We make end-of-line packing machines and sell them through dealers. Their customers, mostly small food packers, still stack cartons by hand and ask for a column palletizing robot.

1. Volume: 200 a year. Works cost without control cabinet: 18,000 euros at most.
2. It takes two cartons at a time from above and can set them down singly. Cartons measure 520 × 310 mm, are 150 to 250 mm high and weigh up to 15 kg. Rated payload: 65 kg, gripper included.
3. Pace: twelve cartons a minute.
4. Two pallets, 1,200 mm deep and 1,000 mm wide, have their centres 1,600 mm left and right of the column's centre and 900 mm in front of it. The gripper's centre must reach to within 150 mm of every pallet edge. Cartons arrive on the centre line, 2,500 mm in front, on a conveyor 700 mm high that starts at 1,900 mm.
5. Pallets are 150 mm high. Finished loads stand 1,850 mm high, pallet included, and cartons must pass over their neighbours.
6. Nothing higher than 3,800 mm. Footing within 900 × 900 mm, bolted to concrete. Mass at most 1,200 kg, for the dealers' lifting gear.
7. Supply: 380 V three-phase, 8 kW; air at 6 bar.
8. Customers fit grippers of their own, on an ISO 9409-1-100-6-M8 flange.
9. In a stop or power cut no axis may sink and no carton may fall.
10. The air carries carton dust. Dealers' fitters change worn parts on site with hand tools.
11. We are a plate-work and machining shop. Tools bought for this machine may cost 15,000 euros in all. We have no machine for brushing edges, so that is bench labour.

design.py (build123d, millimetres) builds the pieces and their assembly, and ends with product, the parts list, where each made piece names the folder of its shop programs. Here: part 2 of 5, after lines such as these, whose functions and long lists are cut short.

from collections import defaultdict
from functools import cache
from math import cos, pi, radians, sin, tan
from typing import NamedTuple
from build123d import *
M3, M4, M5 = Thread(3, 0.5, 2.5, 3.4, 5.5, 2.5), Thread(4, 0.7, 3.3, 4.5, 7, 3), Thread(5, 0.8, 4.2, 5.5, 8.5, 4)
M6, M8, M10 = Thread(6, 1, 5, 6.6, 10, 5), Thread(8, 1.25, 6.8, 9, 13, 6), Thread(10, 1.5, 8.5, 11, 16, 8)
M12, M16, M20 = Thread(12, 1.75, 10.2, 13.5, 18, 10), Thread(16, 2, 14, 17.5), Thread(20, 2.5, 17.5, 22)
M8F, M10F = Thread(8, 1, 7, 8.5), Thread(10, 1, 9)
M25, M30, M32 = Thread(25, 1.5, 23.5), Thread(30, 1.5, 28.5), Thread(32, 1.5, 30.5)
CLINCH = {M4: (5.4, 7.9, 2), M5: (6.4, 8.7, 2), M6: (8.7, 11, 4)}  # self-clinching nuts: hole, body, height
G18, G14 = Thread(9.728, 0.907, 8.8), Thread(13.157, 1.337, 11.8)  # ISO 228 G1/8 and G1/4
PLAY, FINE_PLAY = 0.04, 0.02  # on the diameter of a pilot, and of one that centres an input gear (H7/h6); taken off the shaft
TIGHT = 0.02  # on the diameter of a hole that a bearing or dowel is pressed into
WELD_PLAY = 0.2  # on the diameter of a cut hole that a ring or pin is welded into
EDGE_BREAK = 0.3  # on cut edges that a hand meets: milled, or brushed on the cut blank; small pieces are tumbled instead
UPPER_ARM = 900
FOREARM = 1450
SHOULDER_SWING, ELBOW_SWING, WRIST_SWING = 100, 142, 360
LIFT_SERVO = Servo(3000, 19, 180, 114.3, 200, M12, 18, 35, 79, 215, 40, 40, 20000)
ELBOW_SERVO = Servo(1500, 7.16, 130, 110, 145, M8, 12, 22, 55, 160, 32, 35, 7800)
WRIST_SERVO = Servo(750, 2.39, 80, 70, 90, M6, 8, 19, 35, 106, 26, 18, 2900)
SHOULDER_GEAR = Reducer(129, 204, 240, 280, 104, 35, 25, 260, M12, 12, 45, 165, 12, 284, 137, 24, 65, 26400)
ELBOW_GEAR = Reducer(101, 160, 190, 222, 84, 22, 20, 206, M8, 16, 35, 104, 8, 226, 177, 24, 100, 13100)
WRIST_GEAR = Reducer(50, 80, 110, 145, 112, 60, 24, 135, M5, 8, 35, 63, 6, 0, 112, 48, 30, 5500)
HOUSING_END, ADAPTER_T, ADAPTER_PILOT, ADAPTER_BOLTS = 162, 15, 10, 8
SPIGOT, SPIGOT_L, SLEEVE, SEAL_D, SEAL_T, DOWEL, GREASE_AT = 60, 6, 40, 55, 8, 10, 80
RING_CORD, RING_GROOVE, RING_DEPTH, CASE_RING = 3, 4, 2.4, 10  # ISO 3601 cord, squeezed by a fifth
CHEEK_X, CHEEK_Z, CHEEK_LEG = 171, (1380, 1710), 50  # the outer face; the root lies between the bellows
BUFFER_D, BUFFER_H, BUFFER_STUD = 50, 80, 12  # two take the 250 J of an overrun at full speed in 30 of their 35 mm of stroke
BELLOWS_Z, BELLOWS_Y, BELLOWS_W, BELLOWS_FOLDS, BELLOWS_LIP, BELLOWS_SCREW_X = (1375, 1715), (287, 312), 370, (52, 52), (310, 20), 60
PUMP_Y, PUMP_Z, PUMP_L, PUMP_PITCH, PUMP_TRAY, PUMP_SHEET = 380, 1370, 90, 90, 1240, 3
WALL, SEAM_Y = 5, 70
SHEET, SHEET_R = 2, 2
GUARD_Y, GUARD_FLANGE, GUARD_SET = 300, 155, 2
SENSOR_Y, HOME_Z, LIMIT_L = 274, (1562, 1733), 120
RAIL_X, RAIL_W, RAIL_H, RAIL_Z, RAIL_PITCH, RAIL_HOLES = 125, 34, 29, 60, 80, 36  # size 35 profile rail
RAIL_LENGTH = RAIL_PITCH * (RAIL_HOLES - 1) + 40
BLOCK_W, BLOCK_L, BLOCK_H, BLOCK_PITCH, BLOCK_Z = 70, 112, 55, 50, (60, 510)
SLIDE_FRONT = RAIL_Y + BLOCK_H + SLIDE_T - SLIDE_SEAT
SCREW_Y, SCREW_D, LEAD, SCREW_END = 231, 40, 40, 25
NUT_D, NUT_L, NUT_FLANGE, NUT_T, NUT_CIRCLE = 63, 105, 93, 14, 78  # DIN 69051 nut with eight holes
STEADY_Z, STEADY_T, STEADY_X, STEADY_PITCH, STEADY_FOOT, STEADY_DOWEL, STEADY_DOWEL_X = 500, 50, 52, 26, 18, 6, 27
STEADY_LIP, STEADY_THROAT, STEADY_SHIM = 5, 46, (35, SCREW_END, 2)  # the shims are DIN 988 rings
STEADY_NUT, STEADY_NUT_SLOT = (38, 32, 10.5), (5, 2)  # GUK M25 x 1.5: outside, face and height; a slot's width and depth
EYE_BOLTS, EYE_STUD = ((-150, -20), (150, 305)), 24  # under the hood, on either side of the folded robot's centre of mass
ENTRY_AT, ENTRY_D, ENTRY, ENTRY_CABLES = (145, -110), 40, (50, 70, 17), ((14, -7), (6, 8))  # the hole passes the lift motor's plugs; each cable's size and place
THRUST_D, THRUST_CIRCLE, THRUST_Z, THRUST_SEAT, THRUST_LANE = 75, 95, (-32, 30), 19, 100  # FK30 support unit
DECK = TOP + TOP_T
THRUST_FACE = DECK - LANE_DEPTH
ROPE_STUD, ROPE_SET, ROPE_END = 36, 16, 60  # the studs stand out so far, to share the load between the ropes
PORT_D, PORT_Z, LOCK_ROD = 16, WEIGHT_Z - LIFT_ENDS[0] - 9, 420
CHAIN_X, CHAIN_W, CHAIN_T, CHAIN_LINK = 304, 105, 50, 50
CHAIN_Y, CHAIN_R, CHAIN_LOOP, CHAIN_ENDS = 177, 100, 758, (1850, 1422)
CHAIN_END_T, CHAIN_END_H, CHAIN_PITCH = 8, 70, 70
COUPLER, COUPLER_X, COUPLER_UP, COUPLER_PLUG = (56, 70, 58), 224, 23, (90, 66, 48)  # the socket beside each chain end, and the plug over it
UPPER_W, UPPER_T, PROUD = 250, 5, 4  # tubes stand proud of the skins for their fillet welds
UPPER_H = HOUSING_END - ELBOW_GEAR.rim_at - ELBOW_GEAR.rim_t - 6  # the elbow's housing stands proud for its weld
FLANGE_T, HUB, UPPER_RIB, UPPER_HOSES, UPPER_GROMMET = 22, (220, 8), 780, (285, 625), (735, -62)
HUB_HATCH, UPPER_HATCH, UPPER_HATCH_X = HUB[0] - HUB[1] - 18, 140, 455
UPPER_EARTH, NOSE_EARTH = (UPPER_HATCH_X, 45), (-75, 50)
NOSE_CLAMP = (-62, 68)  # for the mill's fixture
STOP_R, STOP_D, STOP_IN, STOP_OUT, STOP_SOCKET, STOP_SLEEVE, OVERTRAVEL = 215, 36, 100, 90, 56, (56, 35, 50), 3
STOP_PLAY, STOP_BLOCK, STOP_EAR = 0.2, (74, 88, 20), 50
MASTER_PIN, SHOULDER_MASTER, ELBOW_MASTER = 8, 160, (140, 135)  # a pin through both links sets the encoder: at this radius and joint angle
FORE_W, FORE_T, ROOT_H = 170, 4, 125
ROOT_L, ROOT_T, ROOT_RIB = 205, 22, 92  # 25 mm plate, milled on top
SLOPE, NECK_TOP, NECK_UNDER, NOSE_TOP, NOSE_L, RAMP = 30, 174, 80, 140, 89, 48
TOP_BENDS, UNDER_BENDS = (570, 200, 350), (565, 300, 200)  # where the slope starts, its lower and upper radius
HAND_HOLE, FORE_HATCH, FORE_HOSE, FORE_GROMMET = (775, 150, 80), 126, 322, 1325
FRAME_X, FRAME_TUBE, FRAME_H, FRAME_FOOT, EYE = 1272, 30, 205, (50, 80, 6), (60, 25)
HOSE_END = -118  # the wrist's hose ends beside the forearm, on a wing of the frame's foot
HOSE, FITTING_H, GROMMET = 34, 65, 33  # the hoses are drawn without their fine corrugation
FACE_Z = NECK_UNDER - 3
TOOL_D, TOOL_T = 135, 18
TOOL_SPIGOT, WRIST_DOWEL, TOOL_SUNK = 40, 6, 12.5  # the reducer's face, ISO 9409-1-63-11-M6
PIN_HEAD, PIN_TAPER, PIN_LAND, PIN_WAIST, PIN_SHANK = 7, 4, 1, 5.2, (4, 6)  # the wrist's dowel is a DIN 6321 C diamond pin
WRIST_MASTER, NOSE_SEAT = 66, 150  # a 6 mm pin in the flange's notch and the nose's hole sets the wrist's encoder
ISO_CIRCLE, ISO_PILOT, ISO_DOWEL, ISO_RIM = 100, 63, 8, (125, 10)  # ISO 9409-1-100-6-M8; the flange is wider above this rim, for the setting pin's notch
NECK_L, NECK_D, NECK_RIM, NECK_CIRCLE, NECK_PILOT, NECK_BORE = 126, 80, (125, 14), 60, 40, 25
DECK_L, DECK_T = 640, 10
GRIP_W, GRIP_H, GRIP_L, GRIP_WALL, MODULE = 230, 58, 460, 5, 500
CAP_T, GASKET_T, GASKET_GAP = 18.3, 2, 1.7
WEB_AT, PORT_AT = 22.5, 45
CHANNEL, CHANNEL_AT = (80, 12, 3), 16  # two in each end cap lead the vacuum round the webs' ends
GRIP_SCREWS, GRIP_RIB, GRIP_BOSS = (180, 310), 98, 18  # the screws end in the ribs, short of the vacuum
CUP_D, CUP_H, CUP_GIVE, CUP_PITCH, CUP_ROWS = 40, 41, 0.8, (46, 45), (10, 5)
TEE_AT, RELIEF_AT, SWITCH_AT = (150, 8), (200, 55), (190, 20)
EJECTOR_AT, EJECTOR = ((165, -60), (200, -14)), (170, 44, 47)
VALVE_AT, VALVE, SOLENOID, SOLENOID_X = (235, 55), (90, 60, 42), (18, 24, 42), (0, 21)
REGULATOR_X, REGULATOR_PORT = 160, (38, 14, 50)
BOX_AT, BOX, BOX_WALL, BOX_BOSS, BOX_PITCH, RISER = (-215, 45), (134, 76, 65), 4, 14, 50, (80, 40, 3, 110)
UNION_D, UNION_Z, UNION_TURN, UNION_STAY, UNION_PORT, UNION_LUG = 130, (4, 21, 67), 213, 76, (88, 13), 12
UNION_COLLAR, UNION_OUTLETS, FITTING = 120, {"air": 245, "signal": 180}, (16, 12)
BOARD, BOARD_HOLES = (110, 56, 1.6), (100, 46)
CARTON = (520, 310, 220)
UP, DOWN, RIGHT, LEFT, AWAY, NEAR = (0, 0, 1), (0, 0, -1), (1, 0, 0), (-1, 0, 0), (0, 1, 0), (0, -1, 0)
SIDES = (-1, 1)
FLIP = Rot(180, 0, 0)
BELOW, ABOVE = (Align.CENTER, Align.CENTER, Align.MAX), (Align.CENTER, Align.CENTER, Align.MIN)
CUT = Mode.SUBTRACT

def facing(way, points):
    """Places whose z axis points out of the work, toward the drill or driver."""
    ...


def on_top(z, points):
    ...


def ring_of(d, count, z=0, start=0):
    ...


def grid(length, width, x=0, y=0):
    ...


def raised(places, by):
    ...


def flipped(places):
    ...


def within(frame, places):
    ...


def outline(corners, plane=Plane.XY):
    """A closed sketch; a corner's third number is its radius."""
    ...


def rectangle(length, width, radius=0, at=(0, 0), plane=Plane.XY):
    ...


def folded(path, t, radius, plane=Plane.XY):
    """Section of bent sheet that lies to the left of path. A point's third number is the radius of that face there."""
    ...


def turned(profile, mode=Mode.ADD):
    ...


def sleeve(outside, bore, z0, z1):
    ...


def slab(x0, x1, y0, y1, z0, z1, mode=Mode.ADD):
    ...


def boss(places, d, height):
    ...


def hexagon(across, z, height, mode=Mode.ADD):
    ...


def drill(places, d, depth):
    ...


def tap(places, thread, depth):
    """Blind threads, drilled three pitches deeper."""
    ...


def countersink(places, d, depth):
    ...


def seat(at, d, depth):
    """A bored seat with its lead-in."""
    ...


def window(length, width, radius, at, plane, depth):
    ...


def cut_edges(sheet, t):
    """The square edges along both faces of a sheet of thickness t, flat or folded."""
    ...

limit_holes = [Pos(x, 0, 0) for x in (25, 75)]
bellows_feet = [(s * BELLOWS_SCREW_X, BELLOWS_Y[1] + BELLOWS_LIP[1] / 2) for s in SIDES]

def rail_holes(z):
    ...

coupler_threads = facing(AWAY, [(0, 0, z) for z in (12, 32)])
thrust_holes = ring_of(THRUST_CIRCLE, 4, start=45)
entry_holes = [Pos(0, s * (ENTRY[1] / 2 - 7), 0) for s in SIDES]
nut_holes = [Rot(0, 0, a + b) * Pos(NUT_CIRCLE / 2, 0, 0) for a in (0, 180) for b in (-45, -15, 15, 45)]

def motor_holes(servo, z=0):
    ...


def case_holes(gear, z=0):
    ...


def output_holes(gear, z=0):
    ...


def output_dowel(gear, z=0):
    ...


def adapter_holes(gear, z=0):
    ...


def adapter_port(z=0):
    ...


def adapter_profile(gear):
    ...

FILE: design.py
def make_motor_adapter(gear):
    """Closes the grease chamber: an O-ring on its pilot, a lip seal on the input gear. The chamber's other port is in the reducer's output, and the lower one is the inlet."""
    face = gear.motor_at - HOUSING_END
    with BuildPart() as adapter:
        turned(adapter_profile(gear))
        turned(sleeve(gear.body, gear.body - 2 * RING_DEPTH, -(ADAPTER_PILOT + RING_GROOVE) / 2, (RING_GROOVE - ADAPTER_PILOT) / 2), CUT)
        drill(adapter_holes(gear, ADAPTER_T), M8.clear, ADAPTER_T)
        tap(motor_holes(ELBOW_SERVO, face), M8, 16)
        drill(adapter_port(face), G18.d, ADAPTER_T + ADAPTER_PILOT)
    return adapter.part


def make_shoulder_adapter():
    return make_motor_adapter(SHOULDER_GEAR)


def make_elbow_adapter():
    return make_motor_adapter(ELBOW_GEAR)


def make_shoulder_flange():
    with BuildPart() as flange:
        Cylinder(ELBOW_GEAR.housing / 2, FLANGE_T, align=ABOVE)
        seat(FLIP, SPIGOT, FLANGE_T)
        drill(output_holes(SHOULDER_GEAR, FLANGE_T), M12.clear, FLANGE_T)
        drill(output_dowel(SHOULDER_GEAR, FLANGE_T), DOWEL, FLANGE_T)
    return flange.part


HUB_H = UPPER_H + PROUD - FLANGE_T


def make_shoulder_hub():
    """Ties the flange to the upper arm's deck, so that both skins carry the arm's moment in their own plane."""
    with BuildPart() as hub:
        turned(sleeve(HUB[0], HUB[0] - 2 * HUB[1], 0, HUB_H))
        tap(lid_holes(HUB_HATCH, HUB_H), M4, 10)
    return hub.part


def stop_pin_profile():
    r = (STOP_D - STOP_PLAY) / 2
    return [(0, -STOP_OUT), (r - 1, -STOP_OUT), (r, 1 - STOP_OUT), (r, STOP_IN - 1), (r - 1, STOP_IN), (0, STOP_IN)]


def make_stop_pin():
    """Hangs from the upper arm, drawn into its socket by one screw."""
    with BuildPart() as pin:
        turned(stop_pin_profile())
        tap([Pos(0, 0, STOP_IN)], M10, 22)
    return pin.part


def stop_socket_profile():
    r, bore, low, high = STOP_SOCKET / 2, STOP_D / 2, -PROUD, UPPER_H + PROUD
    return [(bore + 1, low), (r - 1, low), (r, low + 1), (r, high - 1), (r - 1, high), (M10.clear / 2, high), (M10.clear / 2, STOP_IN), (bore, STOP_IN), (bore, low + 1)]


def make_stop_socket():
    """Is welded into both skins of the upper arm."""
    with BuildPart() as socket:
        turned(stop_socket_profile())
    return socket.part


# ---------------------------------------------------------------- upper arm
upper_pins = [Pos(x, 0, 0) for x in (STOP_R, UPPER_ARM - STOP_R)]
master_holes = [Pos(SHOULDER_MASTER, 0, 0), Pos(UPPER_ARM, 0, 0) * Rot(0, 0, ELBOW_MASTER[1]) * Pos(ELBOW_MASTER[0], 0, 0)]


def lid_holes(hatch, z=0):
    return ring_of(hatch + 18, 4, z, 45)


def obround(length, width):
    with BuildSketch() as sketch:
        with Locations((length / 2, 0)):
            SlotCenterToCenter(length, width)
    return sketch.sketch


def make_upper_floor():
    with BuildPart() as plate:
        extrude(obround(UPPER_ARM, UPPER_W - 2 * UPPER_T), UPPER_T)
        drill(on_top(UPPER_T, [(0, 0), (UPPER_ARM, 0)]), ELBOW_GEAR.housing + WELD_PLAY, UPPER_T)
        drill([Pos(*UPPER_EARTH, UPPER_T)], M6.d, UPPER_T)
        drill(raised(upper_pins, UPPER_T), STOP_SOCKET + WELD_PLAY, UPPER_T)
        drill(raised(master_holes, UPPER_T), MASTER_PIN, UPPER_T)
    return plate.part


def make_upper_deck():
    with BuildPart() as plate:
        extrude(obround(UPPER_ARM, UPPER_W - 2 * UPPER_T), UPPER_T)
        drill([Pos(0, 0, UPPER_T)], HUB[0] + WELD_PLAY, UPPER_T)
        drill([Pos(UPPER_HATCH_X, 0, UPPER_T)], UPPER_HATCH, UPPER_T)
        drill(within(Pos(UPPER_HATCH_X, 0, 0), lid_holes(UPPER_HATCH, UPPER_T)), M4.d, UPPER_T)
        drill(raised(upper_pins, UPPER_T), STOP_SOCKET + WELD_PLAY, UPPER_T)
        drill(raised(master_holes, UPPER_T), MASTER_PIN, UPPER_T)
        drill([Pos(UPPER_ARM, 0, UPPER_T)], ELBOW_GEAR.housing + WELD_PLAY, UPPER_T)
        drill(on_top(UPPER_T, [(x, 0) for x in UPPER_HOSES]), M32.d, UPPER_T)
        drill([Pos(*UPPER_GROMMET, UPPER_T)], GROMMET, UPPER_T)
    return plate.part


def make_upper_wall(brushed=True):
    """One of two alike, which meet on the arm's centre line at both ends."""
    with BuildPart() as wall:
        extrude(obround(UPPER_ARM, UPPER_W), UPPER_H)
        extrude(obround(UPPER_ARM, UPPER_W - 2 * UPPER_T), UPPER_H, mode=CUT)
        if brushed:
            chamfer(cut_edges(wall, UPPER_T), EDGE_BREAK)
        split(bisect_by=Plane.XZ, keep=Keep.BOTTOM)
    return wall.part


def make_upper_rib():
    with BuildPart() as rib:
        extrude(rectangle(UPPER_W - 2 * UPPER_T, UPPER_H - 2 * UPPER_T, 5), UPPER_T)
        window(110, 50, 20, (0, 0), Plane.XY, UPPER_T)
    return rib.part


def make_lid(hatch):
    with BuildPart() as lid:
        Cylinder(hatch / 2 + 17, SHEET, align=ABOVE)
        drill(lid_holes(hatch, SHEET), M4.clear, SHEET)
    return lid.part


def make_shoulder_lid():
    return make_lid(HUB_HATCH)


def make_upper_lid():
    """Opens the bay in which the cables turn between the two hoses."""
    return make_lid(UPPER_HATCH)


def make_elbow_lid():
    return make_lid(FORE_HATCH)


# ---------------------------------------------------------------- forearm and wrist
FORE_IN = FORE_W / 2 - FORE_T
NOSE_BACK = FOREARM - NOSE_L
frame_holes = grid(FRAME_FOOT[0] - 20, FRAME_FOOT[1] - 18)
EAR_Y = STOP_R * sin(radians(ELBOW_SWING + OVERTRAVEL)) - STOP_SLEEVE[0] / 2
union_stay = Rot(0, 0, UNION_TURN) * Pos(UNION_STAY, 0, 0)


def gooseneck(bends, low, high):
    start, lower, upper = bends
    return [(start, low, lower), (start + (high - low) / tan(radians(SLOPE)), high, upper)]


top_line, under_line = gooseneck(TOP_BENDS, 0, NECK_TOP), gooseneck(UNDER_BENDS, -ROOT_H, NECK_UNDER)


def make_fore_wall(keep, brushed):
    """An S-shaped side, rolled a quarter turn round the root and round the nose."""
    ramp = [(FOREARM - 6, NOSE_TOP, 14), (FOREARM - RAMP, NECK_TOP, 30)]
    side = [(-FORE_W, -ROOT_H), *under_line, (FOREARM + FORE_W, NECK_UNDER), (FOREARM + FORE_W, NOSE_TOP), *ramp, *top_line[::-1], (-FORE_W, 0)]
    with BuildPart() as wall:
        extrude(obround(FOREARM, FORE_W), 2 * NECK_TOP, both=True)
        extrude(obround(FOREARM, 2 * FORE_IN), 2 * NECK_TOP, both=True, mode=CUT)
        extrude(outline(side, Plane.XZ), FORE_W, both=True, mode=Mode.INTERSECT)
        if brushed:
            chamfer(cut_edges(wall, FORE_T), EDGE_BREAK)
        slab(ROOT_L - STOP_EAR, ROOT_L, -FORE_W, FORE_W, -ROOT_T, 0, CUT)
        split(bisect_by=Plane.XZ, keep=keep)
    return wall.part


def make_left_wall(brushed=True):
    return make_fore_wall(Keep.BOTTOM, brushed)


def make_right_wall(brushed=True):
    return make_fore_wall(Keep.TOP, brushed)


def make_top_strip():
    path = [(NOSE_BACK + FORE_T, NOSE_TOP), (NOSE_BACK + FORE_T, NECK_TOP), *top_line[::-1], (ROOT_L, 0)]
    with BuildPart() as strip:
        extrude(folded(path, FORE_T, FORE_T, Plane.XZ), FORE_IN, both=True)
        drill([Pos(FORE_HOSE, 0, 0)], M32.d, FORE_T)
        drill([Pos(FORE_GROMMET, 0, NECK_TOP)], GROMMET, FORE_T)
        drill(within(Pos(FRAME_X, 0, 0), on_top(NECK_TOP, frame_holes)), CLINCH[M6][0], FORE_T)
    return strip.part


def make_under_strip(brushed=True):
    x, length, width = HAND_HOLE
    slope = Plane((x, 0, (x - UNDER_BENDS[0]) * tan(radians(SLOPE)) - ROOT_H)).rotated((0, -SLOPE, 0))
    with BuildPart() as strip:
        extrude(folded([(0, -ROOT_H), *under_line, (NOSE_BACK, NECK_UNDER)], FORE_T, FORE_T, Plane.XZ), FORE_IN, both=True)
        boss([Pos(0, 0, -ROOT_H)], 2 * FORE_IN, FORE_T)
        drill([Pos(0, 0, FORE_T - ROOT_H)], FORE_HATCH, FORE_T)
        drill(lid_holes(FORE_HATCH, FORE_T - ROOT_H), M4.d, FORE_T)
        window(length, width, 35, (0, 0), slope, 2 * FORE_T)
        if brushed:
            chamfer(cut_edges(strip, FORE_T) & strip.edges(Select.LAST), EDGE_BREAK)  # round the hand hole
    return strip.part


def d_shape(radius, length, way):
    """A half round with a square tail toward +x (way 1) or -x (way -1)."""
    with BuildSketch() as sketch:
        Circle(radius)
        with Locations((way * length / 2, 0)):
            Rectangle(length, 2 * radius)
    return sketch.sketch


def make_root_plate():
    """Its two ears pass through the walls and meet the elbow's stop pin."""
    with BuildPart() as plate:
        extrude(d_shape(FORE_IN, ROOT_L, 1), ROOT_T)
        extrude(rectangle(STOP_EAR, 2 * EAR_Y, 3, (ROOT_L - STOP_EAR / 2, 0)), ROOT_T)
        seat(Pos(0, 0, ROOT_T), SPIGOT, ROOT_T)
        drill(output_holes(ELBOW_GEAR, ROOT_T), M12.clear, ROOT_T)
        drill(output_dowel(ELBOW_GEAR, ROOT_T), DOWEL, ROOT_T)
        drill([Pos(ELBOW_MASTER[0], 0, ROOT_T)], MASTER_PIN, ROOT_T)
    return plate.part


def make_root_rib():
    with BuildPart() as rib:
        extrude(rectangle(2 * FORE_IN, ROOT_H - ROOT_T - FORE_T, 5), FORE_T)
        window(80, 45, 20, (0, 0), Plane.XY, FORE_T)
    return rib.part


NOSE_FACE = FACE_Z + WRIST_GEAR.rim_at - NECK_UNDER


def make_nose_block():
    height = NOSE_TOP - NECK_UNDER
    with BuildPart() as block:
        extrude(d_shape(FORE_IN, NOSE_L, -1), height)
        drill([Pos(0, 0, height)], NOSE_SEAT, height - NOSE_FACE)
        seat(Pos(0, 0, NOSE_FACE), WRIST_GEAR.body, NOSE_FACE)
        tap(case_holes(WRIST_GEAR, NOSE_FACE), M5, 15)
        tap([Pos(*NOSE_EARTH, height), union_stay * FLIP], M6, 12)
        drill([Pos(WRIST_MASTER, 0, 0) * FLIP], WRIST_DOWEL, 10)
        drill(on_top(height, [(NOSE_CLAMP[0], s * NOSE_CLAMP[1]) for s in SIDES]), M6.clear, height)
    return block.part


def make_frame_foot():
    half, near, far = FRAME_FOOT[0] / 2, FRAME_FOOT[1] / 2, HOSE_END - FRAME_FOOT[0] / 2
    with BuildPart() as foot:
        extrude(outline([(-half, far, 15), (half, far, 15), (half, near, 5), (-half, near, 5)]), FRAME_FOOT[2])
        drill([Pos(0, HOSE_END, FRAME_FOOT[2])], M32.d, FRAME_FOOT[2])
        drill(on_top(FRAME_FOOT[2], frame_holes), M6.clear, FRAME_FOOT[2])
        drill([Pos(0, 0, FRAME_FOOT[2])], 14, FRAME_FOOT[2])
    return foot.part


FRAME_POST, FRAME_BAR = FRAME_H - FRAME_FOOT[2] - FRAME_TUBE / 2, FOREARM - FRAME_X - EYE[0] / 2


def make_frame_tube(length):
    """Square at z = 0 and mitred where its axis reaches the length."""
    with BuildPart() as tube:
        extrude(rectangle(FRAME_TUBE, FRAME_TUBE, 3), length + FRAME_TUBE)
        extrude(rectangle(FRAME_TUBE - 2 * SHEET, FRAME_TUBE - 2 * SHEET, 1), length + FRAME_TUBE, mode=CUT)
        split(bisect_by=Plane((0, 0, length), z_dir=(1, 0, 1)), keep=Keep.BOTTOM)
    return tube.part


def make_frame_post():
    return make_frame_tube(FRAME_POST)


def make_frame_bar():
    return make_frame_tube(FRAME_BAR)


def make_hose_eye():
    with BuildPart() as eye:
        extrude(d_shape(EYE[0] / 2, EYE[0] / 2, -1), EYE[1])
        drill([Pos(0, 0, EYE[1])], M32.d, EYE[1])
    return eye.part


def iso_holes(z):
    return ring_of(ISO_CIRCLE, 6, z, 30)


def tool_flange_profile():
    spigot, rim, recess = (TOOL_SPIGOT - PLAY) / 2, TOOL_D / 2, ISO_PILOT / 2
    centring, step = (ISO_RIM[0] - PLAY) / 2, ISO_RIM[1] - TOOL_T
    return [(0, 6 - TOOL_T), (recess, 6 - TOOL_T), (recess, 0.5 - TOOL_T), (recess + 0.5, -TOOL_T), (centring - 1, -TOOL_T), (centring, 1 - TOOL_T), (centring, step),
            (rim - 1, step), (rim, step + 1), (rim, -1), (rim - 1, 0),
            (spigot, 0), (spigot, 4), (spigot - 1, 5), (0, 5)]


def make_tool_flange():
    with BuildPart() as flange:
        turned(tool_flange_profile())
        drill(output_holes(WRIST_GEAR), M6.clear, TOOL_T)
        drill(flipped(output_holes(WRIST_GEAR, -TOOL_T)), M6.head + 1, TOOL_SUNK)
        drill(output_dowel(WRIST_GEAR), PIN_SHANK[0] - TIGHT, PIN_SHANK[1] + 1)
        drill(iso_holes(0), M8.d, TOOL_T)
        drill([Pos(ISO_CIRCLE / 2, 0, 0)], ISO_DOWEL - TIGHT, TOOL_T)
        with BuildSketch():
            SlotCenterPoint((TOOL_D / 2, 0), (WRIST_MASTER, 0), WRIST_DOWEL)
        extrude(amount=-TOOL_T, mode=CUT)
    return flange.part


# ---------------------------------------------------------------- gripper
neck_holes = ring_of(NECK_CIRCLE, 6)
module_screws = [(s * x, side * GRIP_RIB) for s in SIDES for x in GRIP_SCREWS for side in SIDES]
cup_spots = [((i - (CUP_ROWS[0] - 1) / 2) * CUP_PITCH[0], (j - (CUP_ROWS[1] - 1) / 2) * CUP_PITCH[1]) for i in range(CUP_ROWS[0]) for j in range(CUP_ROWS[1])]
ejector_holes = [Pos(s * (EJECTOR[0] / 2 - 8), 0, 0) for s in SIDES]
valve_holes = [Pos(s * (VALVE[0] / 2 - 8), 0, 0) for s in SIDES]
regulator_holes = [Pos(s * 33, 0, 0) for s in SIDES]
box_holes = [Pos(s * BOX_PITCH / 2, 0, 0) for s in SIDES]
riser_holes = [Pos(0, s * BOX_PITCH / 2, 0) for s in SIDES]
lid_screws = grid(BOX[0] - 11, BOX[1] - 11)
cap_screws, cap_ports = ([Pos(s * y, 0, 0) for s in SIDES] for y in (WEB_AT, PORT_AT))


def neck_profile():
    pilot, rim, column, foot, bore = (ISO_PILOT - PLAY) / 2, NECK_RIM[0] / 2, NECK_D / 2, (NECK_PILOT - PLAY) / 2, NECK_BORE / 2
    return [(bore, -NECK_L - 4), (foot - 1, -NECK_L - 4), (foot, -NECK_L - 3), (foot, -NECK_L), (column - 1, -NECK_L), (column, 1 - NECK_L), (column, -NECK_RIM[1] - 2), (column + 2, -NECK_RIM[1]),
            (rim, -NECK_RIM[1]), (rim, -1), (rim - 1, 0), (pilot, 0), (pilot, 4), (pilot - 1, 5), (bore, 5)]


def make_gripper_neck():
    with BuildPart() as neck:
        turned(neck_profile())
        drill(iso_holes(0), M8.clear, NECK_RIM[1])
        drill([Pos(ISO_CIRCLE / 2, 0, 0)], ISO_DOWEL, NECK_RIM[1])
        tap(flipped(raised(neck_holes, -NECK_L)), M8, 20)
    return neck.part


def deck_outline():
    return rectangle(DECK_L, GRIP_W, 6)


def make_gripper_plate():
    with BuildPart() as plate:
        extrude(deck_outline(), DECK_T)
        chamfer(cut_edges(plate, DECK_T), EDGE_BREAK)
        seat(Pos(0, 0, DECK_T), NECK_PILOT, DECK_T)
        drill(raised(neck_holes, DECK_T), M8.clear, DECK_T)
        countersink(flipped(neck_holes), 2.24 * M8.d, (2.24 * M8.d - M8.clear) / 2)
        drill(on_top(DECK_T, module_screws), M6.clear, DECK_T)
        for spot, holes in (*((at, ejector_holes) for at in EJECTOR_AT), (VALVE_AT, valve_holes), (BOX_AT, riser_holes)):
            drill(within(Pos(*spot, DECK_T), holes), M5.d, DECK_T)
    return plate.part


def grip_section():
    """The extrusion's outline and its three chambers, across and up from the cup face."""
    half, inner, top, middle = GRIP_W / 2, GRIP_W / 2 - GRIP_WALL, GRIP_H - GRIP_WALL, GRIP_H / 2
    side = [(half - 1, 0), (half, 1), *[point for z in (33, 47) for point in ((half, z - 2), (half - 1.5, z - 1), (half - 1.5, z + 1), (half, z + 2))], (half, GRIP_H - 1), (half - 1, GRIP_H)]

    def web(way):
        return [(WEB_AT + way * d, z) for d, z in ((4, GRIP_WALL), (2, GRIP_WALL + 2), (2, middle - 8), (5.5, middle - 4), (5.5, middle + 4), (2, middle + 8), (2, top - 2), (4, top))]

    rib = GRIP_H - GRIP_BOSS
    outer = [(inner - 2, GRIP_WALL), (inner, GRIP_WALL + 2), (inner, rib - 2), (inner - 2, rib), (GRIP_RIB - 5, rib), (GRIP_RIB - 7, top - 2), (GRIP_RIB - 9, top), *web(1)[::-1]]
    mirrored = lambda points: [(-y, z) for y, z in points[::-1]]
    return side + mirrored(side), [outer, mirrored(outer), web(-1) + mirrored(web(-1))]


def make_grip_body(end):
    """One vacuum zone; end is -1 for the near module and 1 for the far one."""
    outside, chambers = grip_section()
    with BuildPart() as body:
        extrude(outline(outside, Plane.YZ), GRIP_L / 2, both=True)
        chamfer(body.edges().filter_by(Plane.YZ), EDGE_BREAK)
        for chamber in chambers:
            extrude(outline(chamber, Plane.YZ), GRIP_L / 2, both=True, mode=CUT)
        drill(flipped(on_top(0, cup_spots)), G18.d, GRIP_WALL)
        tap(on_top(GRIP_H, [(x - end * MODULE / 2, y) for x, y in module_screws if x * end > 0]), M6, 12)
        drill([Pos(end * TEE_AT[0], TEE_AT[1], GRIP_H)], G14.d, GRIP_WALL)
        drill([Pos(end * RELIEF_AT[0], RELIEF_AT[1], GRIP_H)] + facing(NEAR, [(SWITCH_AT[0], -GRIP_W / 2, SWITCH_AT[1])]), G18.d, GRIP_WALL)
        if end > 0:
            tap(within(Pos(REGULATOR_X, -GRIP_RIB, GRIP_H), regulator_holes), M6, 12)
        tap([at * hole for at in grip_ends for hole in cap_screws], M6, 18)
    return body.part


grip_ends = [Location(Plane((s * GRIP_L / 2, 0, GRIP_H / 2), x_dir=AWAY, z_dir=(s, 0, 0))) for s in SIDES]


def make_near_body():
    return make_grip_body(-1)


def make_far_body():
    return make_grip_body(1)

def make_end_cap():
    with BuildPart() as cap:
        extrude(rectangle(GRIP_W, GRIP_H, 3), CAP_T)
        drill(raised(cap_screws, CAP_T), M6.clear, CAP_T)
        drill(raised(cap_screws, CAP_T), M6.head + 1, 7)
        drill(raised(cap_ports, CAP_T), M10F.d, CAP_T)
        with BuildSketch() as channels:
            with Locations([(0, s * CHANNEL_AT) for s in SIDES]):
                SlotCenterToCenter(*CHANNEL[:2])
        extrude(channels.sketch, CHANNEL[2], mode=CUT)
    return cap.part


def make_cap_gasket():
    """Its two windows open the three chambers to the end cap's channels."""
    with BuildPart() as gasket:
        extrude(rectangle(GRIP_W - 2, GRIP_H, 3), GASKET_T)
        for s in SIDES:
            window(GRIP_W - 4 * GRIP_WALL, 14, 4, (0, s * CHANNEL_AT), Plane.XY, GASKET_T)
        drill(raised(cap_screws, GASKET_T), M6.clear, GASKET_T)
        drill(raised(cap_ports, GASKET_T), 11, GASKET_T)
    return gasket.part


def make_box_riser():
    width, height, wall, length = RISER
    with BuildPart() as riser:
        extrude(rectangle(width, height, 0, (0, height / 2), Plane.YZ), length / 2, both=True)
        extrude(rectangle(width - 2 * wall, height - 2 * wall, 0, (0, height / 2), Plane.YZ), length / 2, both=True, mode=CUT)
        drill(raised(box_holes, height), M5.clear, wall)
        drill(raised(riser_holes, wall), M5.clear, wall)
        drill(raised(riser_holes, height), M10.clear, wall)  # lets the screws and their key through
    return riser.part


box_entry = facing(RIGHT, [(BOX[0] / 2, 0, 42)])


def make_io_box():
    length, width, height = BOX
    with BuildPart() as box:
        extrude(rectangle(length, width, 6), height)
        extrude(rectangle(length - 2 * BOX_WALL, width - 2 * BOX_WALL, 3, plane=Plane.XY.offset(BOX_WALL)), height, mode=CUT)
        boss(on_top(0, lid_screws), 7, height)
        boss(on_top(0, grid(*BOARD_HOLES)), 7, BOX_BOSS)
        drill(on_top(height, lid_screws) + on_top(BOX_BOSS, grid(*BOARD_HOLES)), 2.3, 10)
        drill(raised(box_holes, BOX_WALL), M5.clear, BOX_WALL)
        drill(box_entry, GROMMET, BOX_WALL)
    return box.part


def make_io_lid():
    with BuildPart() as lid:
        extrude(rectangle(*BOX[:2], 6), 3)
        chamfer(lid.faces().sort_by(Axis.Z)[-1].edges(), 1)
        drill(on_top(3, lid_screws), M3.clear, 3)
    return lid.part


def make_io_board():
    """Four switched 24 V outputs and four sensor inputs: one in the foot, one on the gripper."""
    with BuildPart() as board:
        extrude(rectangle(*BOARD[:2], 2), BOARD[2])
        drill(on_top(BOARD[2], grid(*BOARD_HOLES)), 3.2, BOARD[2])
    return board.part


# ---------------------------------------------------------------- bought: servo motors (z from the flange toward the encoder)
def end_wall(servo):
    return round(servo.frame / 8)


def servo_section(servo):
    """A square whose corners are scooped for the flange screws."""
    scoop = servo.frame / 2 - servo.circle / 2 * cos(pi / 4) + servo.bolt.head / 2 + 1
    with BuildSketch() as sketch:
        Rectangle(servo.frame, servo.frame)
        with GridLocations(servo.frame, servo.frame, 2, 2):
            RectangleRounded(2 * scoop, 2 * scoop, servo.bolt.head / 2, mode=CUT)
    return sketch.sketch


def plugs(servo):
    """The power plug on the housing and the signal plug on the encoder, both toward -x; a plug is a quarter of the frame long."""
    return facing(LEFT, [(-servo.frame / 2, 0, z) for z in (servo.length - servo.frame / 5, servo.length + servo.encoder / 2)])


def key_of(servo, z0, z1, mode=Mode.ADD):
    """DIN 6885 key or its keyway."""
    width = 10 if servo.shaft > 30 else 6
    slab(0, servo.shaft / 2 + 2.5, -width / 2, width / 2, z0, z1, mode)


def make_servo_housing(servo):
    pilot = (servo.pilot - FINE_PLAY) / 2
    with BuildPart() as housing:
        extrude(rectangle(servo.frame, servo.frame, 8), servo.flange)
        extrude(servo_section(servo), servo.length)
        turned([(0, -3), (pilot - 0.5, -3), (pilot, -2.5), (pilot, 0), (0, 0)])
        boss(plugs(servo)[:1], servo.frame / 5, servo.frame / 4)
        drill([Pos(0, 0, servo.length - end_wall(servo))], 0.8 * servo.frame, servo.length - 2 * end_wall(servo))
        drill([Pos(0, 0, servo.length - 2)], 2 * servo.shaft, servo.length - 4)
        drill([Pos(0, 0, servo.length)], servo.shaft + 1, servo.length + 3)
        drill(motor_holes(servo, servo.flange), servo.bolt.clear, servo.flange)
    return housing.part


def make_ring(outside, bore, height):
    with BuildPart() as ring:
        turned(sleeve(outside, bore, 0, height))
    return ring.part


def stack_of(servo):
    return end_wall(servo) + 8, servo.length - end_wall(servo) - servo.brake - 8


def make_servo_stator(servo):
    start, end = stack_of(servo)
    with BuildPart() as stator:
        turned(sleeve(0.8 * servo.frame, 0.5 * servo.frame, start, end))
        turned(sleeve(0.72 * servo.frame, 0.55 * servo.frame, start - 6, end + 6))
    return stator.part


def shaft_end(servo):
    """Tapped to DIN 332."""
    return [Pos(0, 0, -servo.stub) * FLIP]


def make_servo_rotor(servo):
    start, end = stack_of(servo)
    wall = end_wall(servo)
    with BuildPart() as rotor:
        turned([(0, -servo.stub), (servo.shaft / 2 - 1, -servo.stub), (servo.shaft / 2, 1 - servo.stub), (servo.shaft / 2, servo.length), (0, servo.length)])
        turned(sleeve(servo.shaft + 6, 0, wall + 0.05, servo.length - wall - 0.05))
        turned(sleeve(0.5 * servo.frame - 1.4, 0, start, end))
        turned(sleeve(8, 0, servo.length, servo.length + 6))
        turned(sleeve(0.4 * servo.frame, 0, servo.length + 6, servo.length + 8))
        turned(sleeve(0.6 * servo.frame, 0, end + 14, end + 19))
        key_of(servo, 4 - servo.stub, -servo.stub / 2.5)
        tap(shaft_end(servo), servo.bolt, 2.5 * servo.bolt.d)
    return rotor.part


def make_servo_brake(servo):
    end = stack_of(servo)[1]
    with BuildPart() as brake:
        turned(sleeve(0.8 * servo.frame, servo.shaft + 12, end + 8, servo.length - end_wall(servo)))
        turned(sleeve(0.6 * servo.frame + 4, 0, end + 13.8, end + 19.2), CUT)
    return brake.part


def make_servo_encoder(servo):
    with BuildPart() as encoder:
        extrude(Pos(0, 0, servo.length) * servo_section(servo), servo.encoder)
        boss(plugs(servo)[1:], servo.frame / 7, servo.frame / 4)
        drill([Pos(0, 0, servo.length + 10)], 0.6 * servo.frame, 10)
        drill([Pos(0, 0, servo.length + servo.encoder - 3)], 0.6 * servo.frame, servo.encoder - 15)
    return encoder.part


def make_servo_bearing(servo):
    return make_ring(2 * servo.shaft, servo.shaft + 0.06, end_wall(servo) - 2)


def bearing_places(servo):
    return [Pos(0, 0, z) for z in (2, servo.length - end_wall(servo))]


# ---------------------------------------------------------------- bought: reducers (z from the output face toward the motor)
def make_reducer_case(gear):
    body, rim, bore, teeth, end, face = (gear.body - FINE_PLAY) / 2, gear.rim / 2, gear.body / 2 - 8, gear.output / 2 + 2, gear.length - 6, gear.rim_at + gear.rim_t
    with BuildPart() as case:
        turned([(bore, 6), (body, 6), (body, gear.rim_at), (rim, gear.rim_at), (rim, face), (body, face), (body, end - 1), (body - 1, end), (bore, end),
                (bore, gear.length - 24), (teeth, gear.length - 24), (teeth, 29), (bore, 29)])
        turned(sleeve(gear.body, gear.body - 2 * RING_DEPTH, face + CASE_RING - RING_GROOVE / 2, face + CASE_RING + RING_GROOVE / 2), CUT)
        drill(case_holes(gear, face), gear.bolt.clear, gear.rim_t)
    return case.part


output_port = [Pos(0, 0, -SPIGOT_L) * FLIP]


def make_reducer_carrier(gear):
    """The grease port in its spigot leads to the room between output seal and main bearing."""
    r, land, waist, spigot, end, hub = gear.output / 2, gear.output / 2 - 8, gear.output / 4, (SPIGOT - PLAY) / 2, gear.length, SLEEVE / 2 + 2
    with BuildPart() as carrier:
        turned([(0, -SPIGOT_L), (spigot - 1, -SPIGOT_L), (spigot, 1 - SPIGOT_L), (spigot, 0), (r - 1, 0), (r, 1), (r, 14.95), (land, 14.95), (land, 30), (waist, 30), (waist, end - 25),
                (land, end - 25), (land, end - 9.95), (r, end - 9.95), (r, end), (hub, end), (hub, end - 40), (13, end - 40), (13, gear.tip - 4), (0, gear.tip - 4)])
        tap(flipped(output_holes(gear)), M12, 22)
        drill(flipped(output_dowel(gear)), DOWEL, 12)
        drill(output_port, G18.d, 10)
        drill(output_port, 6, SPIGOT_L + 17)
        drill(facing(LEFT, [(-r, 0, 14)]), 4, r)
    return carrier.part


def make_main_bearing(gear):
    return make_ring(gear.body - 16, gear.output - 15.94, 14)


def disc_t(gear):
    return (gear.length - 55) / 2


def make_cycloid_disc(gear):
    # Lobes, ring pins and cranks of the bought reducer are left out
    with BuildPart() as disc:
        turned(sleeve(gear.output + 3, gear.output / 2, 0.25, disc_t(gear) - 0.25))
        drill(ring_of(0.76 * gear.output, 6, disc_t(gear)), gear.output / 6, disc_t(gear))
    return disc.part


def make_lip_seal(outside, shaft, height):
    """Drawn free: the shaft spreads its lip by an eighth of the section."""
    r, lip = outside / 2, shaft / 2
    with BuildPart() as seal:
        turned([(lip + 1, 0), (r, 0), (r, height), (r - 1.5, height), (r - 1.5, 1.5), (lip + 3, 1.5), (lip + 2.5, height - 1), (lip - (r - lip) / 8, height - 2)])
    return seal.part


def draw_screw_seat(servo, gear):
    return Pos(0, 0, gear.motor_at - servo.stub + 2 * servo.bolt.d - gear.draw_screw) * FLIP


def make_input_gear(servo, gear, stem, hub):
    """The reducer's first pinion, keyed to the motor's shaft and drawn against its end; a cone leads its hub through the seal."""
    floor, top, bore, screw = gear.motor_at - servo.stub, gear.motor_at - 8, (servo.shaft + FINE_PLAY) / 2, servo.bolt.clear / 2
    with BuildPart() as pinion:
        turned([(screw, gear.tip), (stem / 2, gear.tip), (stem / 2, floor - 8), (hub / 2 - 2, floor - 8), (hub / 2, floor - 3), (hub / 2, top - 1), (hub / 2 - 1, top), (bore + 0.5, top),
                (bore, top - 0.5), (bore, floor), (screw, floor)])
        key_of(servo, floor, top, CUT)
        drill([Pos(0, 0, gear.tip) * FLIP], servo.bolt.head + 1, draw_screw_seat(servo, gear).position.Z - gear.tip)
    return pinion.part


def make_wrist_case():
    gear = WRIST_GEAR
    body, rim, face = (gear.body - PLAY) / 2, gear.rim / 2, gear.rim_at + gear.rim_t
    with BuildPart() as case:
        turned([(0, 8), (body - 1, 8), (body, 9), (body, gear.rim_at), (rim, gear.rim_at), (rim, face - 1), (rim - 1, face), (48, face), (48, face + 8), (0, face + 8)])
        extrude(rectangle(WRIST_SERVO.frame, WRIST_SERVO.frame, 8, plane=Plane.XY.offset(face + 8)), gear.length - face - 8)
        turned([(0, 8), (49, 8), (49, 33), (42, 33), (42, 72), (17, 72), (17, gear.length - 5), (WRIST_SERVO.pilot / 2, gear.length - 5), (WRIST_SERVO.pilot / 2, gear.length), (0, gear.length)], CUT)
        drill(case_holes(gear, face), M5.clear, gear.rim_t)
        tap(motor_holes(WRIST_SERVO, gear.length), M6, 15)
    return case.part


wrist_threads = flipped(ring_of(WRIST_GEAR.output_circle, 12)[1:])


def make_wrist_carrier():
    r, recess = WRIST_GEAR.output / 2, TOOL_SPIGOT / 2
    with BuildPart() as carrier:
        turned([(0, 6), (recess, 6), (recess, 0), (r - 1, 0), (r, 1), (r, 18.95), (r - 6, 18.95), (r - 6, 33.05), (r, 33.05), (r, 66), (8, 66), (8, 45), (0, 45)])
        tap(wrist_threads, M6, 13)
        drill(flipped(output_dowel(WRIST_GEAR)), WRIST_DOWEL, 8)
    return carrier.part


# ---------------------------------------------------------------- bought: lift
def rail_section(play=0):
    half = [(RAIL_W / 2 + play, -play), (RAIL_W / 2 + play, 8), (RAIL_W / 2 - 5 + play, 13), (RAIL_W / 2 - 5 + play, 17), (RAIL_W / 2 + play, 22), (RAIL_W / 2 + play, RAIL_H + play)]
    return outline(half + [(-y, z) for y, z in half[::-1]], Plane.YZ)


def make_rail():
    with BuildPart() as rail:
        extrude(rail_section(), RAIL_LENGTH)
        drill(rail_holes(RAIL_H), M8.clear, RAIL_H)
        drill(rail_holes(RAIL_H), M8.head + 1, 12)
    return rail.part


runner_holes = on_top(BLOCK_H, grid(BLOCK_PITCH, BLOCK_PITCH))


def make_runner_block():
    with BuildPart() as block:
        slab(-40, 40, -BLOCK_W / 2, BLOCK_W / 2, 7, BLOCK_H)
        slab(-BLOCK_L / 2, BLOCK_L / 2, 1 - BLOCK_W / 2, BLOCK_W / 2 - 1, 7, BLOCK_H - 2)
        extrude(rail_section(0.04), BLOCK_L, both=True, mode=CUT)
        tap(runner_holes, M8, 13)
    return block.part


SCREW_FOOT = STEADY_Z + STEADY_T - STEADY_LIP + STEADY_SHIM[2]
SCREW_TAIL, TAIL_THREAD = 47, 18  # the lower journal, h5, and the thread at its end
SCREW_NECK, THRUST_H = THRUST_FACE + THRUST_Z[0] - SCREW_FOOT, THRUST_Z[1] - THRUST_Z[0]
LOCKNUT_H, COUPLING = 14, (68, 78, DECK + 50)


def make_ball_screw():
    r, end, journal, thread_end = SCREW_D / 2, SCREW_END / 2, M30.d / 2, SCREW_NECK + THRUST_H + LOCKNUT_H + 2
    tip = COUPLING[2] + 34 - SCREW_FOOT
    with BuildPart() as screw:
        turned([(0, -SCREW_TAIL), (end - 1, -SCREW_TAIL), (end, 1 - SCREW_TAIL), (end, 0), (16, 0), (r, 4), (r, SCREW_NECK), (journal, SCREW_NECK), (journal, thread_end), (end, thread_end), (end, tip - 1), (end - 1, tip), (0, tip)])
    return screw.part


def make_ball_nut():
    bore, body, end = SCREW_D / 2 + PLAY, (NUT_D - PLAY) / 2, NUT_T - NUT_L
    with BuildPart() as nut:
        turned([(bore, end), (body - 1, end), (body, end + 1), (body, 0), (NUT_FLANGE / 2, 0), (NUT_FLANGE / 2, NUT_T), (bore, NUT_T)])
        Box(2 * NUT_FLANGE, 70, 300, mode=Mode.INTERSECT)
        drill(raised(nut_holes, NUT_T), M8.clear, NUT_T)
    return nut.part


def make_thrust_housing():
    with BuildPart() as housing:
        turned(sleeve(THRUST_D - PLAY, 0, THRUST_Z[0], 0))
        extrude(rectangle(93, 93, 12), THRUST_Z[1])
        turned(sleeve(46, 0, *THRUST_Z), CUT)
        turned(sleeve(58.06, 0, -16.03, 16.03), CUT)
        drill(raised(thrust_holes, THRUST_Z[1]), M10.clear, THRUST_Z[1])
        drill(raised(thrust_holes, THRUST_Z[1]), 17.5, THRUST_Z[1] - THRUST_SEAT)
    return housing.part


def make_thrust_bearings():
    with BuildPart() as bearings:
        turned(sleeve(42, M30.d, *THRUST_Z))
        turned(sleeve(58, M30.d, -16, 16))
    return bearings.part


def make_nut(thread, across, height, collar=0):
    """A collar holds a nylon locking ring."""
    with BuildPart() as nut:
        hexagon(across, 0, height)
        turned([(0, 0), (across / 2, 0), (across * 0.58, across * 0.06), (across * 0.58, height - across * 0.06), (across / 2, height), (0, height)], Mode.INTERSECT)
        if collar:
            turned([(0, height), (0.47 * across, height), (0.47 * across, height + collar / 2), (0.4 * across, height + collar), (0, height + collar)])
        drill([Pos(0, 0, height + collar)], thread.d, height + collar)
    return nut.part


def make_slotted_nut():
    (outside, face, height), (width, depth) = STEADY_NUT, STEADY_NUT_SLOT
    with BuildPart() as nut:
        turned([(M25.d / 2, 0), (face / 2, 0), (outside / 2, 2), (outside / 2, height), (M25.d / 2, height)])
        with PolarLocations(outside / 2, 4):
            Box(2 * depth, width, height, align=ABOVE, mode=CUT)
    return nut.part


def make_clinch_nut(thread):
    hole, body, height = CLINCH[thread]
    with BuildPart() as nut:
        turned(sleeve(hole, thread.d, -0.9, 0))
        turned(sleeve(body, thread.d, 0, height))
    return nut.part


clamp_seats = facing(AWAY, [(-25, 10, z) for z in (15, COUPLING[1] - 15)])


def make_coupling():
    d, length, _ = COUPLING
    with BuildPart() as coupling:
        turned([(SCREW_END / 2, 0), (d / 2, 0), (d / 2, 30), (d / 2 - 4, 30), (d / 2 - 4, length - 30), (d / 2, length - 30), (d / 2, length), (LIFT_SERVO.shaft / 2, length),
                (LIFT_SERVO.shaft / 2, length / 2), (SCREW_END / 2, length / 2)])
        key_of(LIFT_SERVO, length / 2, length, CUT)
        for z in (0, length - 30):
            slab(-d, 0, -1, 1, z, z + 30, CUT)
        drill(raised(clamp_seats, 20), M6.head + 1, 20)
        drill(clamp_seats, M6.clear, 10)
        drill(raised(clamp_seats, -10), M6.d, 25)
    return coupling.part


def make_buffer():
    with BuildPart() as buffer:
        turned([(0, -BUFFER_STUD), (M10.d / 2, -BUFFER_STUD), (M10.d / 2, 0), (BUFFER_D / 2, 0), (BUFFER_D / 2, BUFFER_H, 4), (0, BUFFER_H)])
    return buffer.part


def make_eye_bolt():
    with BuildPart() as bolt:
        turned([*shank(M20.d, EYE_STUD), (20, 0), (20, 6), (14, 14), (0, 14)])
        with Locations((0, 0, 35)):
            Torus(28, 8, rotation=(0, 90, 0))
    return bolt.part


def make_cable_entry():
    """Its two halves close round cables that have their plugs on."""
    with BuildPart() as entry:
        extrude(rectangle(*ENTRY[:2], 6), ENTRY[2])
        for d, y in ENTRY_CABLES:
            drill([Pos(0, y, ENTRY[2])], d, ENTRY[2])
        drill(raised(entry_holes, ENTRY[2]), M5.clear, ENTRY[2])
    return entry.part


def make_blanking_plug():
    r = PORT_D / 2
    with BuildPart() as cap:
        turned([(r - 2, -WALL - 1.5), (r + 0.4, -WALL - 1.5), (r + 0.4, -WALL), (r, -WALL), (r, 0), (r + 2, 0), (r + 1, 1.5), (0, 1.5), (0, 0), (r - 2, 0)])
    return cap.part


def make_rope_terminal():
    with BuildPart() as terminal:
        turned([(0, -ROPE_STUD), (M12.d / 2, -ROPE_STUD), (M12.d / 2, 0), (7.5, 0), (7.5, ROPE_END - 4), (6, ROPE_END), (0, ROPE_END)])
        hexagon(17, 0, 10)
    return terminal.part


def make_bellows(length, folds):
    """Pleats whose stiffeners are slotted for the guards' lips, between two end frames. The lip at z = 0 is screwed to the slide plate, the far one to base or top plate."""
    step, (width, lip) = (length - 6) / (2 * folds), BELLOWS_LIP
    pleats = [(BELLOWS_Y[k % 2] - 0.75 * (k % 2) * 2, 3 + k * step) for k in range(2 * folds + 1)]
    with BuildPart() as bellows:
        extrude(outline(pleats + [(y + 1.5, z) for y, z in pleats[::-1]], Plane.YZ), BELLOWS_W / 2, both=True)
        for z in (0, length - 3):
            slab(-BELLOWS_W / 2, BELLOWS_W / 2, *BELLOWS_Y, z, z + 3)
        slab(-width / 2, width / 2, SLIDE_FRONT, BELLOWS_Y[0], 3 - lip, 3)
        slab(-width / 2, width / 2, BELLOWS_Y[1], BELLOWS_Y[1] + lip, length - 3, length)
        for x in (-BELLOWS_W / 2, CHEEK_X):
            slab(x, x + BELLOWS_W / 2 - CHEEK_X, GUARD_Y - SHEET - 0.5, GUARD_Y + 0.5, 0, length, CUT)
        drill(facing(AWAY, [(x, BELLOWS_Y[0], 3 - lip / 2) for x, _ in bellows_feet]) + on_top(length, bellows_feet), M5.clear, 3)
    return bellows.part


def make_cable_chain():
    """Closed links; the origin is the centre of the loop."""
    with BuildPart() as chain:
        with BuildSketch() as skin:
            with Locations((0, CHAIN_R)):
                Rectangle(CHAIN_W - 7, CHAIN_T - 7)
                Rectangle(CHAIN_W - 14, CHAIN_T - 10, mode=CUT)
        with BuildSketch() as link:
            with Locations((0, CHAIN_R)):
                Rectangle(CHAIN_W, CHAIN_T)
                Rectangle(CHAIN_W - 14, CHAIN_T - 10, mode=CUT)
        revolve(skin.sketch, Axis((0, 0, 0), LEFT), 180)
        with Locations(*[Rot(-1.5 - 30 * k, 0, 0) for k in range(6)]):
            add(Solid.revolve(link.sketch.face(), 27, Axis((0, 0, 0), LEFT)))
        for y, end in zip((-2 * CHAIN_R, 0), CHAIN_ENDS):
            length = end - CHAIN_LOOP
            extrude(Pos(0, y, 0) * skin.sketch, length)
            extrude([(Pos(0, y, length - k * CHAIN_LINK) * link.sketch).face() for k in range(length // CHAIN_LINK)], 6 - CHAIN_LINK)
    return chain.part


chain_end_threads = facing(AWAY, [(s * CHAIN_PITCH / 2, 0, -CHAIN_END_H / 2) for s in SIDES])


def make_chain_end():
    with BuildPart() as end:
        slab(-CHAIN_W / 2 - 5, CHAIN_W / 2 + 5, -CHAIN_END_T - CHAIN_T, 0, -CHAIN_END_H, 0)
        slab(-CHAIN_W / 2, CHAIN_W / 2, -CHAIN_END_T - CHAIN_T, -CHAIN_END_T, -CHAIN_END_H, 0, CUT)
        drill(chain_end_threads, M6.d, CHAIN_END_T)
    return end.part


def make_chain_socket(hose=False):
    """Its back lies at y = 0 and its inserts face +x; the carriage's takes the hose on top, and lets the shoulder's cables out below."""
    length, width, height = COUPLER
    with BuildPart() as socket:
        extrude(rectangle(length, width, 4, (0, -width / 2)), height)
        tap(coupler_threads, M6, 10)
        if hose:
            drill([Pos(0, -width / 2, height)], M32.d, 12)
    return socket.part


def make_chain_plug():
    """The chain's cables enter it from below."""
    length, width, height = COUPLER_PLUG
    with BuildPart() as hood:
        extrude(rectangle(length, width, 4, ((COUPLER[0] + length) / 2, -COUPLER[1] / 2)), height)
    return hood.part


def make_home_sensor():
    with BuildPart() as sensor:
        turned(sleeve(M8F.d, 0, -6, 0))
        hexagon(11, 0, 11)
    return sensor.part


def make_limit_sensor():
    with BuildPart() as sensor:
        extrude(rectangle(LIMIT_L, 30, 8, (LIMIT_L / 2 - 14, 0)), 11)
        turned(sleeve(M8F.d, 0, -6, 0))
        drill(raised(limit_holes, 11), M4.clear, 11)
        drill(raised(limit_holes, 11), M4.head + 1, 5)
    return sensor.part


pump_lugs = facing(LEFT, [(-5, s * PUMP_PITCH / 2, 70) for s in SIDES])


def make_pump_head():
    with BuildPart() as head:
        extrude(rectangle(PUMP_L, 76, 5, (-PUMP_L / 2, 0)), 95)
        slab(-5, 0, -55, 55, 55, 85)
        drill(pump_lugs, M6.clear, 5)
    return head.part


def make_pump_tank():
    with BuildPart() as tank:
        turned([(0, -115), (33, -115, 8), (33, -38), (0, -38)])
        turned([(0, -113), (31, -113, 6), (31, -40), (0, -40)], CUT)
    return tank.part


def make_pump_body():
    """The pump's brass body with its gauge."""
    with BuildPart() as body:
        turned([(0, -38), (34, -38), (34, -28), (24, -24), (24, 0), (0, 0)])
        boss(facing(NEAR, [(0, 0, -18)]), 30, 40)
    return body.part


def make_oil_manifold():
    with BuildPart() as manifold:
        Box(18, 90, 16, align=ABOVE)
        drill([Pos(0, s * 38, 16) for s in SIDES], M5.clear, 16)
    return manifold.part


# ---------------------------------------------------------------- bought: fittings, pneumatics and fasteners
def make_fitting(thread, stud, across, barrel, height, bore=0):
    """A threaded stud under a hexagon and a round barrel."""
    with BuildPart() as fitting:
        turned([(0, -stud), (thread.d / 2, -stud), (thread.d / 2, 0), (barrel / 2, 0), (barrel / 2, height - 1), (barrel / 2 - 1, height), (0, height)])
        hexagon(across, 0, height / 4)
        if bore:
            drill([Pos(0, 0, height)], bore, height + stud)
    return fitting.part


@cache
def make_hose_fitting():
    with BuildPart() as fitting:
        turned([(14, -10), (16, -10), (16, 0), (19, 0), (19, 26), (23, 30), (23, 56), (20, FITTING_H), (HOSE / 2, FITTING_H), (HOSE / 2, 35), (14, 32)])
        hexagon(41, 0, 14)
        drill([Pos(0, 0, 14)], 28, 14)
    return fitting.part


@cache
def make_grommet(sheet, hole=GROMMET):
    r, wall, lip = hole / 2, min(3, hole / 4), hole / 22
    with BuildPart() as grommet:
        turned([(r - wall, -sheet - 2), (r + lip, -sheet - 2), (r + lip, -sheet), (r, -sheet), (r, 0), (r + wall, 0), (r + wall, wall, wall / 2), (r - wall, wall, wall / 2)])
    return grommet.part


def make_grommet_strip(length, width, radius, sheet):
    """Rubber edging round a window."""
    with BuildPart() as strip:
        extrude(rectangle(length, width, radius), -sheet)
        for z in (0, -sheet - 2):
            extrude(rectangle(length + 6, width + 6, radius + 3, plane=Plane.XY.offset(z)), 2)
        window(length - 4, width - 4, radius - 2, (0, 0), Plane.XY, sheet + 2)
    return strip.part


union_outlets = {name: Rot(0, 0, turn) * Pos(UNION_COLLAR / 2, 0, sum(UNION_Z[:2]) / 2) * Rot(0, 90, 0) for name, turn in UNION_OUTLETS.items()}
union_inlets = {name: Pos(UNION_PORT[0], s * UNION_PORT[1], UNION_Z[2]) for s, name in zip(SIDES, UNION_OUTLETS)}
union_screws = [Rot(0, 0, turn) * Pos(UNION_COLLAR / 2, 0, sum(UNION_Z[:2]) / 2) * Rot(0, 90, 0) for turn in (90, 135)]


def make_union_rotor():
    """Its collar carries the outlets, and two set screws that hold it on the neck."""
    low, collar, top = UNION_Z
    bore, land = (NECK_D + 0.1) / 2, NECK_D / 2 + 4
    with BuildPart() as rotor:
        turned([(bore, low), (UNION_COLLAR / 2, low), (UNION_COLLAR / 2, collar), (land, collar), (land, top + 0.1), (land + 4, top + 0.1), (land + 4, top + 2), (bore + 1, top + 2), (bore, top + 1)])
        boss(raised(union_outlets.values(), -1), FITTING[0] - 2, FITTING[1] + 1)
        drill(union_screws, M6.d, (UNION_COLLAR - NECK_D) / 2 + 1)
    return rotor.part


def make_union_stator():
    """Its arm carries the inlets, and a clearance hole for the stay that keeps it from turning."""
    _, collar, top = UNION_Z
    with BuildPart() as stator:
        extrude(rectangle(2 * FITTING[0] + 12, 2 * UNION_PORT[1] + FITTING[0] + 4, 8, (UNION_STAY, 0), Plane.XY.offset(top)), -UNION_LUG)
        turned(sleeve(UNION_D, NECK_D + 8.1, collar + 0.1, top))
        boss(union_inlets.values(), *FITTING)
        drill([Pos(UNION_STAY, 0, top)], M6.clear, UNION_LUG)
    return stator.part


def make_cup():
    r = CUP_D / 2
    with BuildPart() as cup:
        turned([(2, GRIP_WALL), (G18.d / 2, GRIP_WALL), (G18.d / 2, 0), (9, 0), (9, -8), (r - 2, -14), (12, -19), (r - 1, -26), (13, -31), (r, -CUP_H), (r - 2, -CUP_H),
                (10.5, -31), (r - 4, -26), (9, -19), (r - 5, -14), (2, -10)])
    return cup.part


def make_tee():
    with BuildPart() as tee:
        turned([(0, -7), (G14.d / 2, -7), (G14.d / 2, 0), (7, 0), (7, 38), (0, 38)])
        hexagon(17, 0, 8)
        boss(facing(NEAR, [(0, 0, 24)]), 13, 28)
        drill([Pos(0, 0, 38)], 7, 45)
        drill(facing(NEAR, [(0, -28, 24)]), 8, 28)
    return tee.part


def make_vacuum_switch():
    with BuildPart() as switch:
        turned(sleeve(G18.d, 0, -GRIP_WALL, 0))
        extrude(rectangle(44, 15, 3), 14)
    return switch.part


def make_ejector():
    """Multistage ejector: vacuum port at -x, air inlet on top, silencer inside."""
    length, width, height = EJECTOR
    with BuildPart() as ejector:
        extrude(rectangle(width, height, 4, (0, height / 2), Plane.YZ), length / 2, both=True)
        boss(facing(LEFT, [(-length / 2, 0, 28)]), 18, 14)
        boss([Pos(55, 0, height)], 14, 12)
        drill(raised(ejector_holes, height), M5.clear, height)
    return ejector.part


def make_valve_block():
    length, width, height = VALVE
    with BuildPart() as block:
        extrude(rectangle(length, width, 3), height)
        boss(on_top(height, [(-25, s * 15) for s in SIDES]), 14, 12)
        boss(facing(RIGHT, [(length / 2, s * 15, 22) for s in SIDES]) + facing(LEFT, [(-length / 2, -15, 22)]), 16, 12)
        drill(raised(valve_holes, height), M5.clear, height)
    return block.part


def make_regulator():
    """On a foot, with the air's way along x, a gauge in front and its knob on top."""
    x, y, z = REGULATOR_PORT
    with BuildPart() as regulator:
        extrude(rectangle(80, 24, 4), 4)
        extrude(rectangle(50, 50, 8, (0, y)), 78)
        boss(facing(RIGHT, [(-x, y, z)]), 20, 2 * x)
        boss(facing(NEAR, [(0, y - 25, z)]), 40, 18)
        boss([Pos(0, y, 78)], 32, 28)
        drill(facing(RIGHT, [REGULATOR_PORT]), 8, 2 * x)
        drill(raised(regulator_holes, 4), M6.clear, 4)
    return regulator.part


def make_valve_coil():
    with BuildPart() as coil:
        extrude(rectangle(*SOLENOID[:2], 3), SOLENOID[2])
    return coil.part


def make_battery_box():
    with BuildPart() as box:
        extrude(rectangle(76, 24, 4), 3)
        extrude(rectangle(52, 36, 4), 24)
        drill([Pos(s * 32, 0, 3) for s in SIDES], M4.clear, 3)
    return box.part


def make_spacer(thread, across, length, stud, depth):
    with BuildPart() as spacer:
        hexagon(across, 0, length)
        turned(sleeve(thread.d, 0, -stud, 0))
        drill([Pos(0, 0, length)], thread.d, depth)
    return spacer.part


def make_carton():
    with BuildPart() as carton:
        Box(*CARTON, align=BELOW)
    return carton.part


def make_o_ring(gear):
    with BuildPart() as ring:
        Torus((gear.body - RING_CORD) / 2, RING_CORD / 2)
    return ring.part


def make_circlip(outside, bore, t):
    with BuildPart() as clip:
        turned(sleeve(outside, bore, 0, t))
        slab(0, outside, -outside / 9, outside / 9, 0, t, CUT)
    return clip.part


def make_bearing_ring(bearing, outer):
    bore, outside, width, land = bearing
    gap = 0.03 * outer
    with BuildPart() as ring:
        turned(sleeve(outside, land + 2 * gap, 0, width) if outer else sleeve(land, bore, 0, width))
        turned(sleeve(land + 5 + 2 * gap, bore, width / 3 - gap, 2 * width / 3 + gap), CUT if outer else Mode.ADD)
    return ring.part


def shank(d, length, tip=0.6):
    return [(0, -length), (d / 2 - tip, -length), (d / 2, tip - length), (d / 2, 0)]


@cache
def cap_screw(thread, length):
    d, head = thread.d, thread.head / 2
    with BuildPart() as screw:
        turned([*shank(d, length, min(0.6, 0.12 * d)), (head, 0), (head, 0.9 * d), (head - 0.09 * d, d), (0, d)])
        hexagon(thread.key, 0.45 * d, d, CUT)
    return screw.part


@cache
def button_screw(thread, length):
    d = thread.d
    head = {3: 5.7, 4: 7.6, 5: 9.5, 6: 10.5}[d] / 2
    with BuildPart() as screw:
        turned([*shank(d, length, min(0.6, 0.12 * d)), (head, 0), (head, 0.08 * d), (0.9 * head, 0.22 * d), (0.68 * head, 0.42 * d), (0.4 * head, 0.55 * d), (0, 0.55 * d)])
        hexagon(0.6 * d, 0.2 * d, d, CUT)
    return screw.part


def sunk_screw(thread, length):
    d = thread.d
    with BuildPart() as screw:
        turned([*shank(d, length, 0.8)[:3], (d / 2, -0.62 * d), (1.12 * d, 0), (0, 0)])
        hexagon(5, -3.5, 4, CUT)
    return screw.part


def screw_plug(thread, length):
    with BuildPart() as screw:
        turned([*shank(thread.d, length), (0, 0)])
        hexagon(thread.d / 2, -4, 4, CUT)
    return screw.part


def hex_bolt(thread, length):
    with BuildPart() as bolt:
        turned([*shank(thread.d, length), (0, 0)])
        hexagon(1.5 * thread.d, 0, 0.625 * thread.d)
    return bolt.part


@cache
def tapping_screw():
    with BuildPart() as screw:
        turned([(0, -9.5), (0.3, -9.5), (1.45, -7.2), (1.45, 0), (2.75, 0), (2.75, 1.4), (1.8, 2.4), (0, 2.4)])
    return screw.part


def threaded_rod(thread, length):
    with BuildPart() as rod:
        turned([*shank(thread.d, length), (0, 0)])
    return rod.part


@cache
def dowel_pin(d, length):
    with BuildPart() as pin:
        turned([(0, 0), (0.4 * d, 0), (d / 2, d / 10), (d / 2, length - d / 10), (0.4 * d, length), (0, length)])
    return pin.part
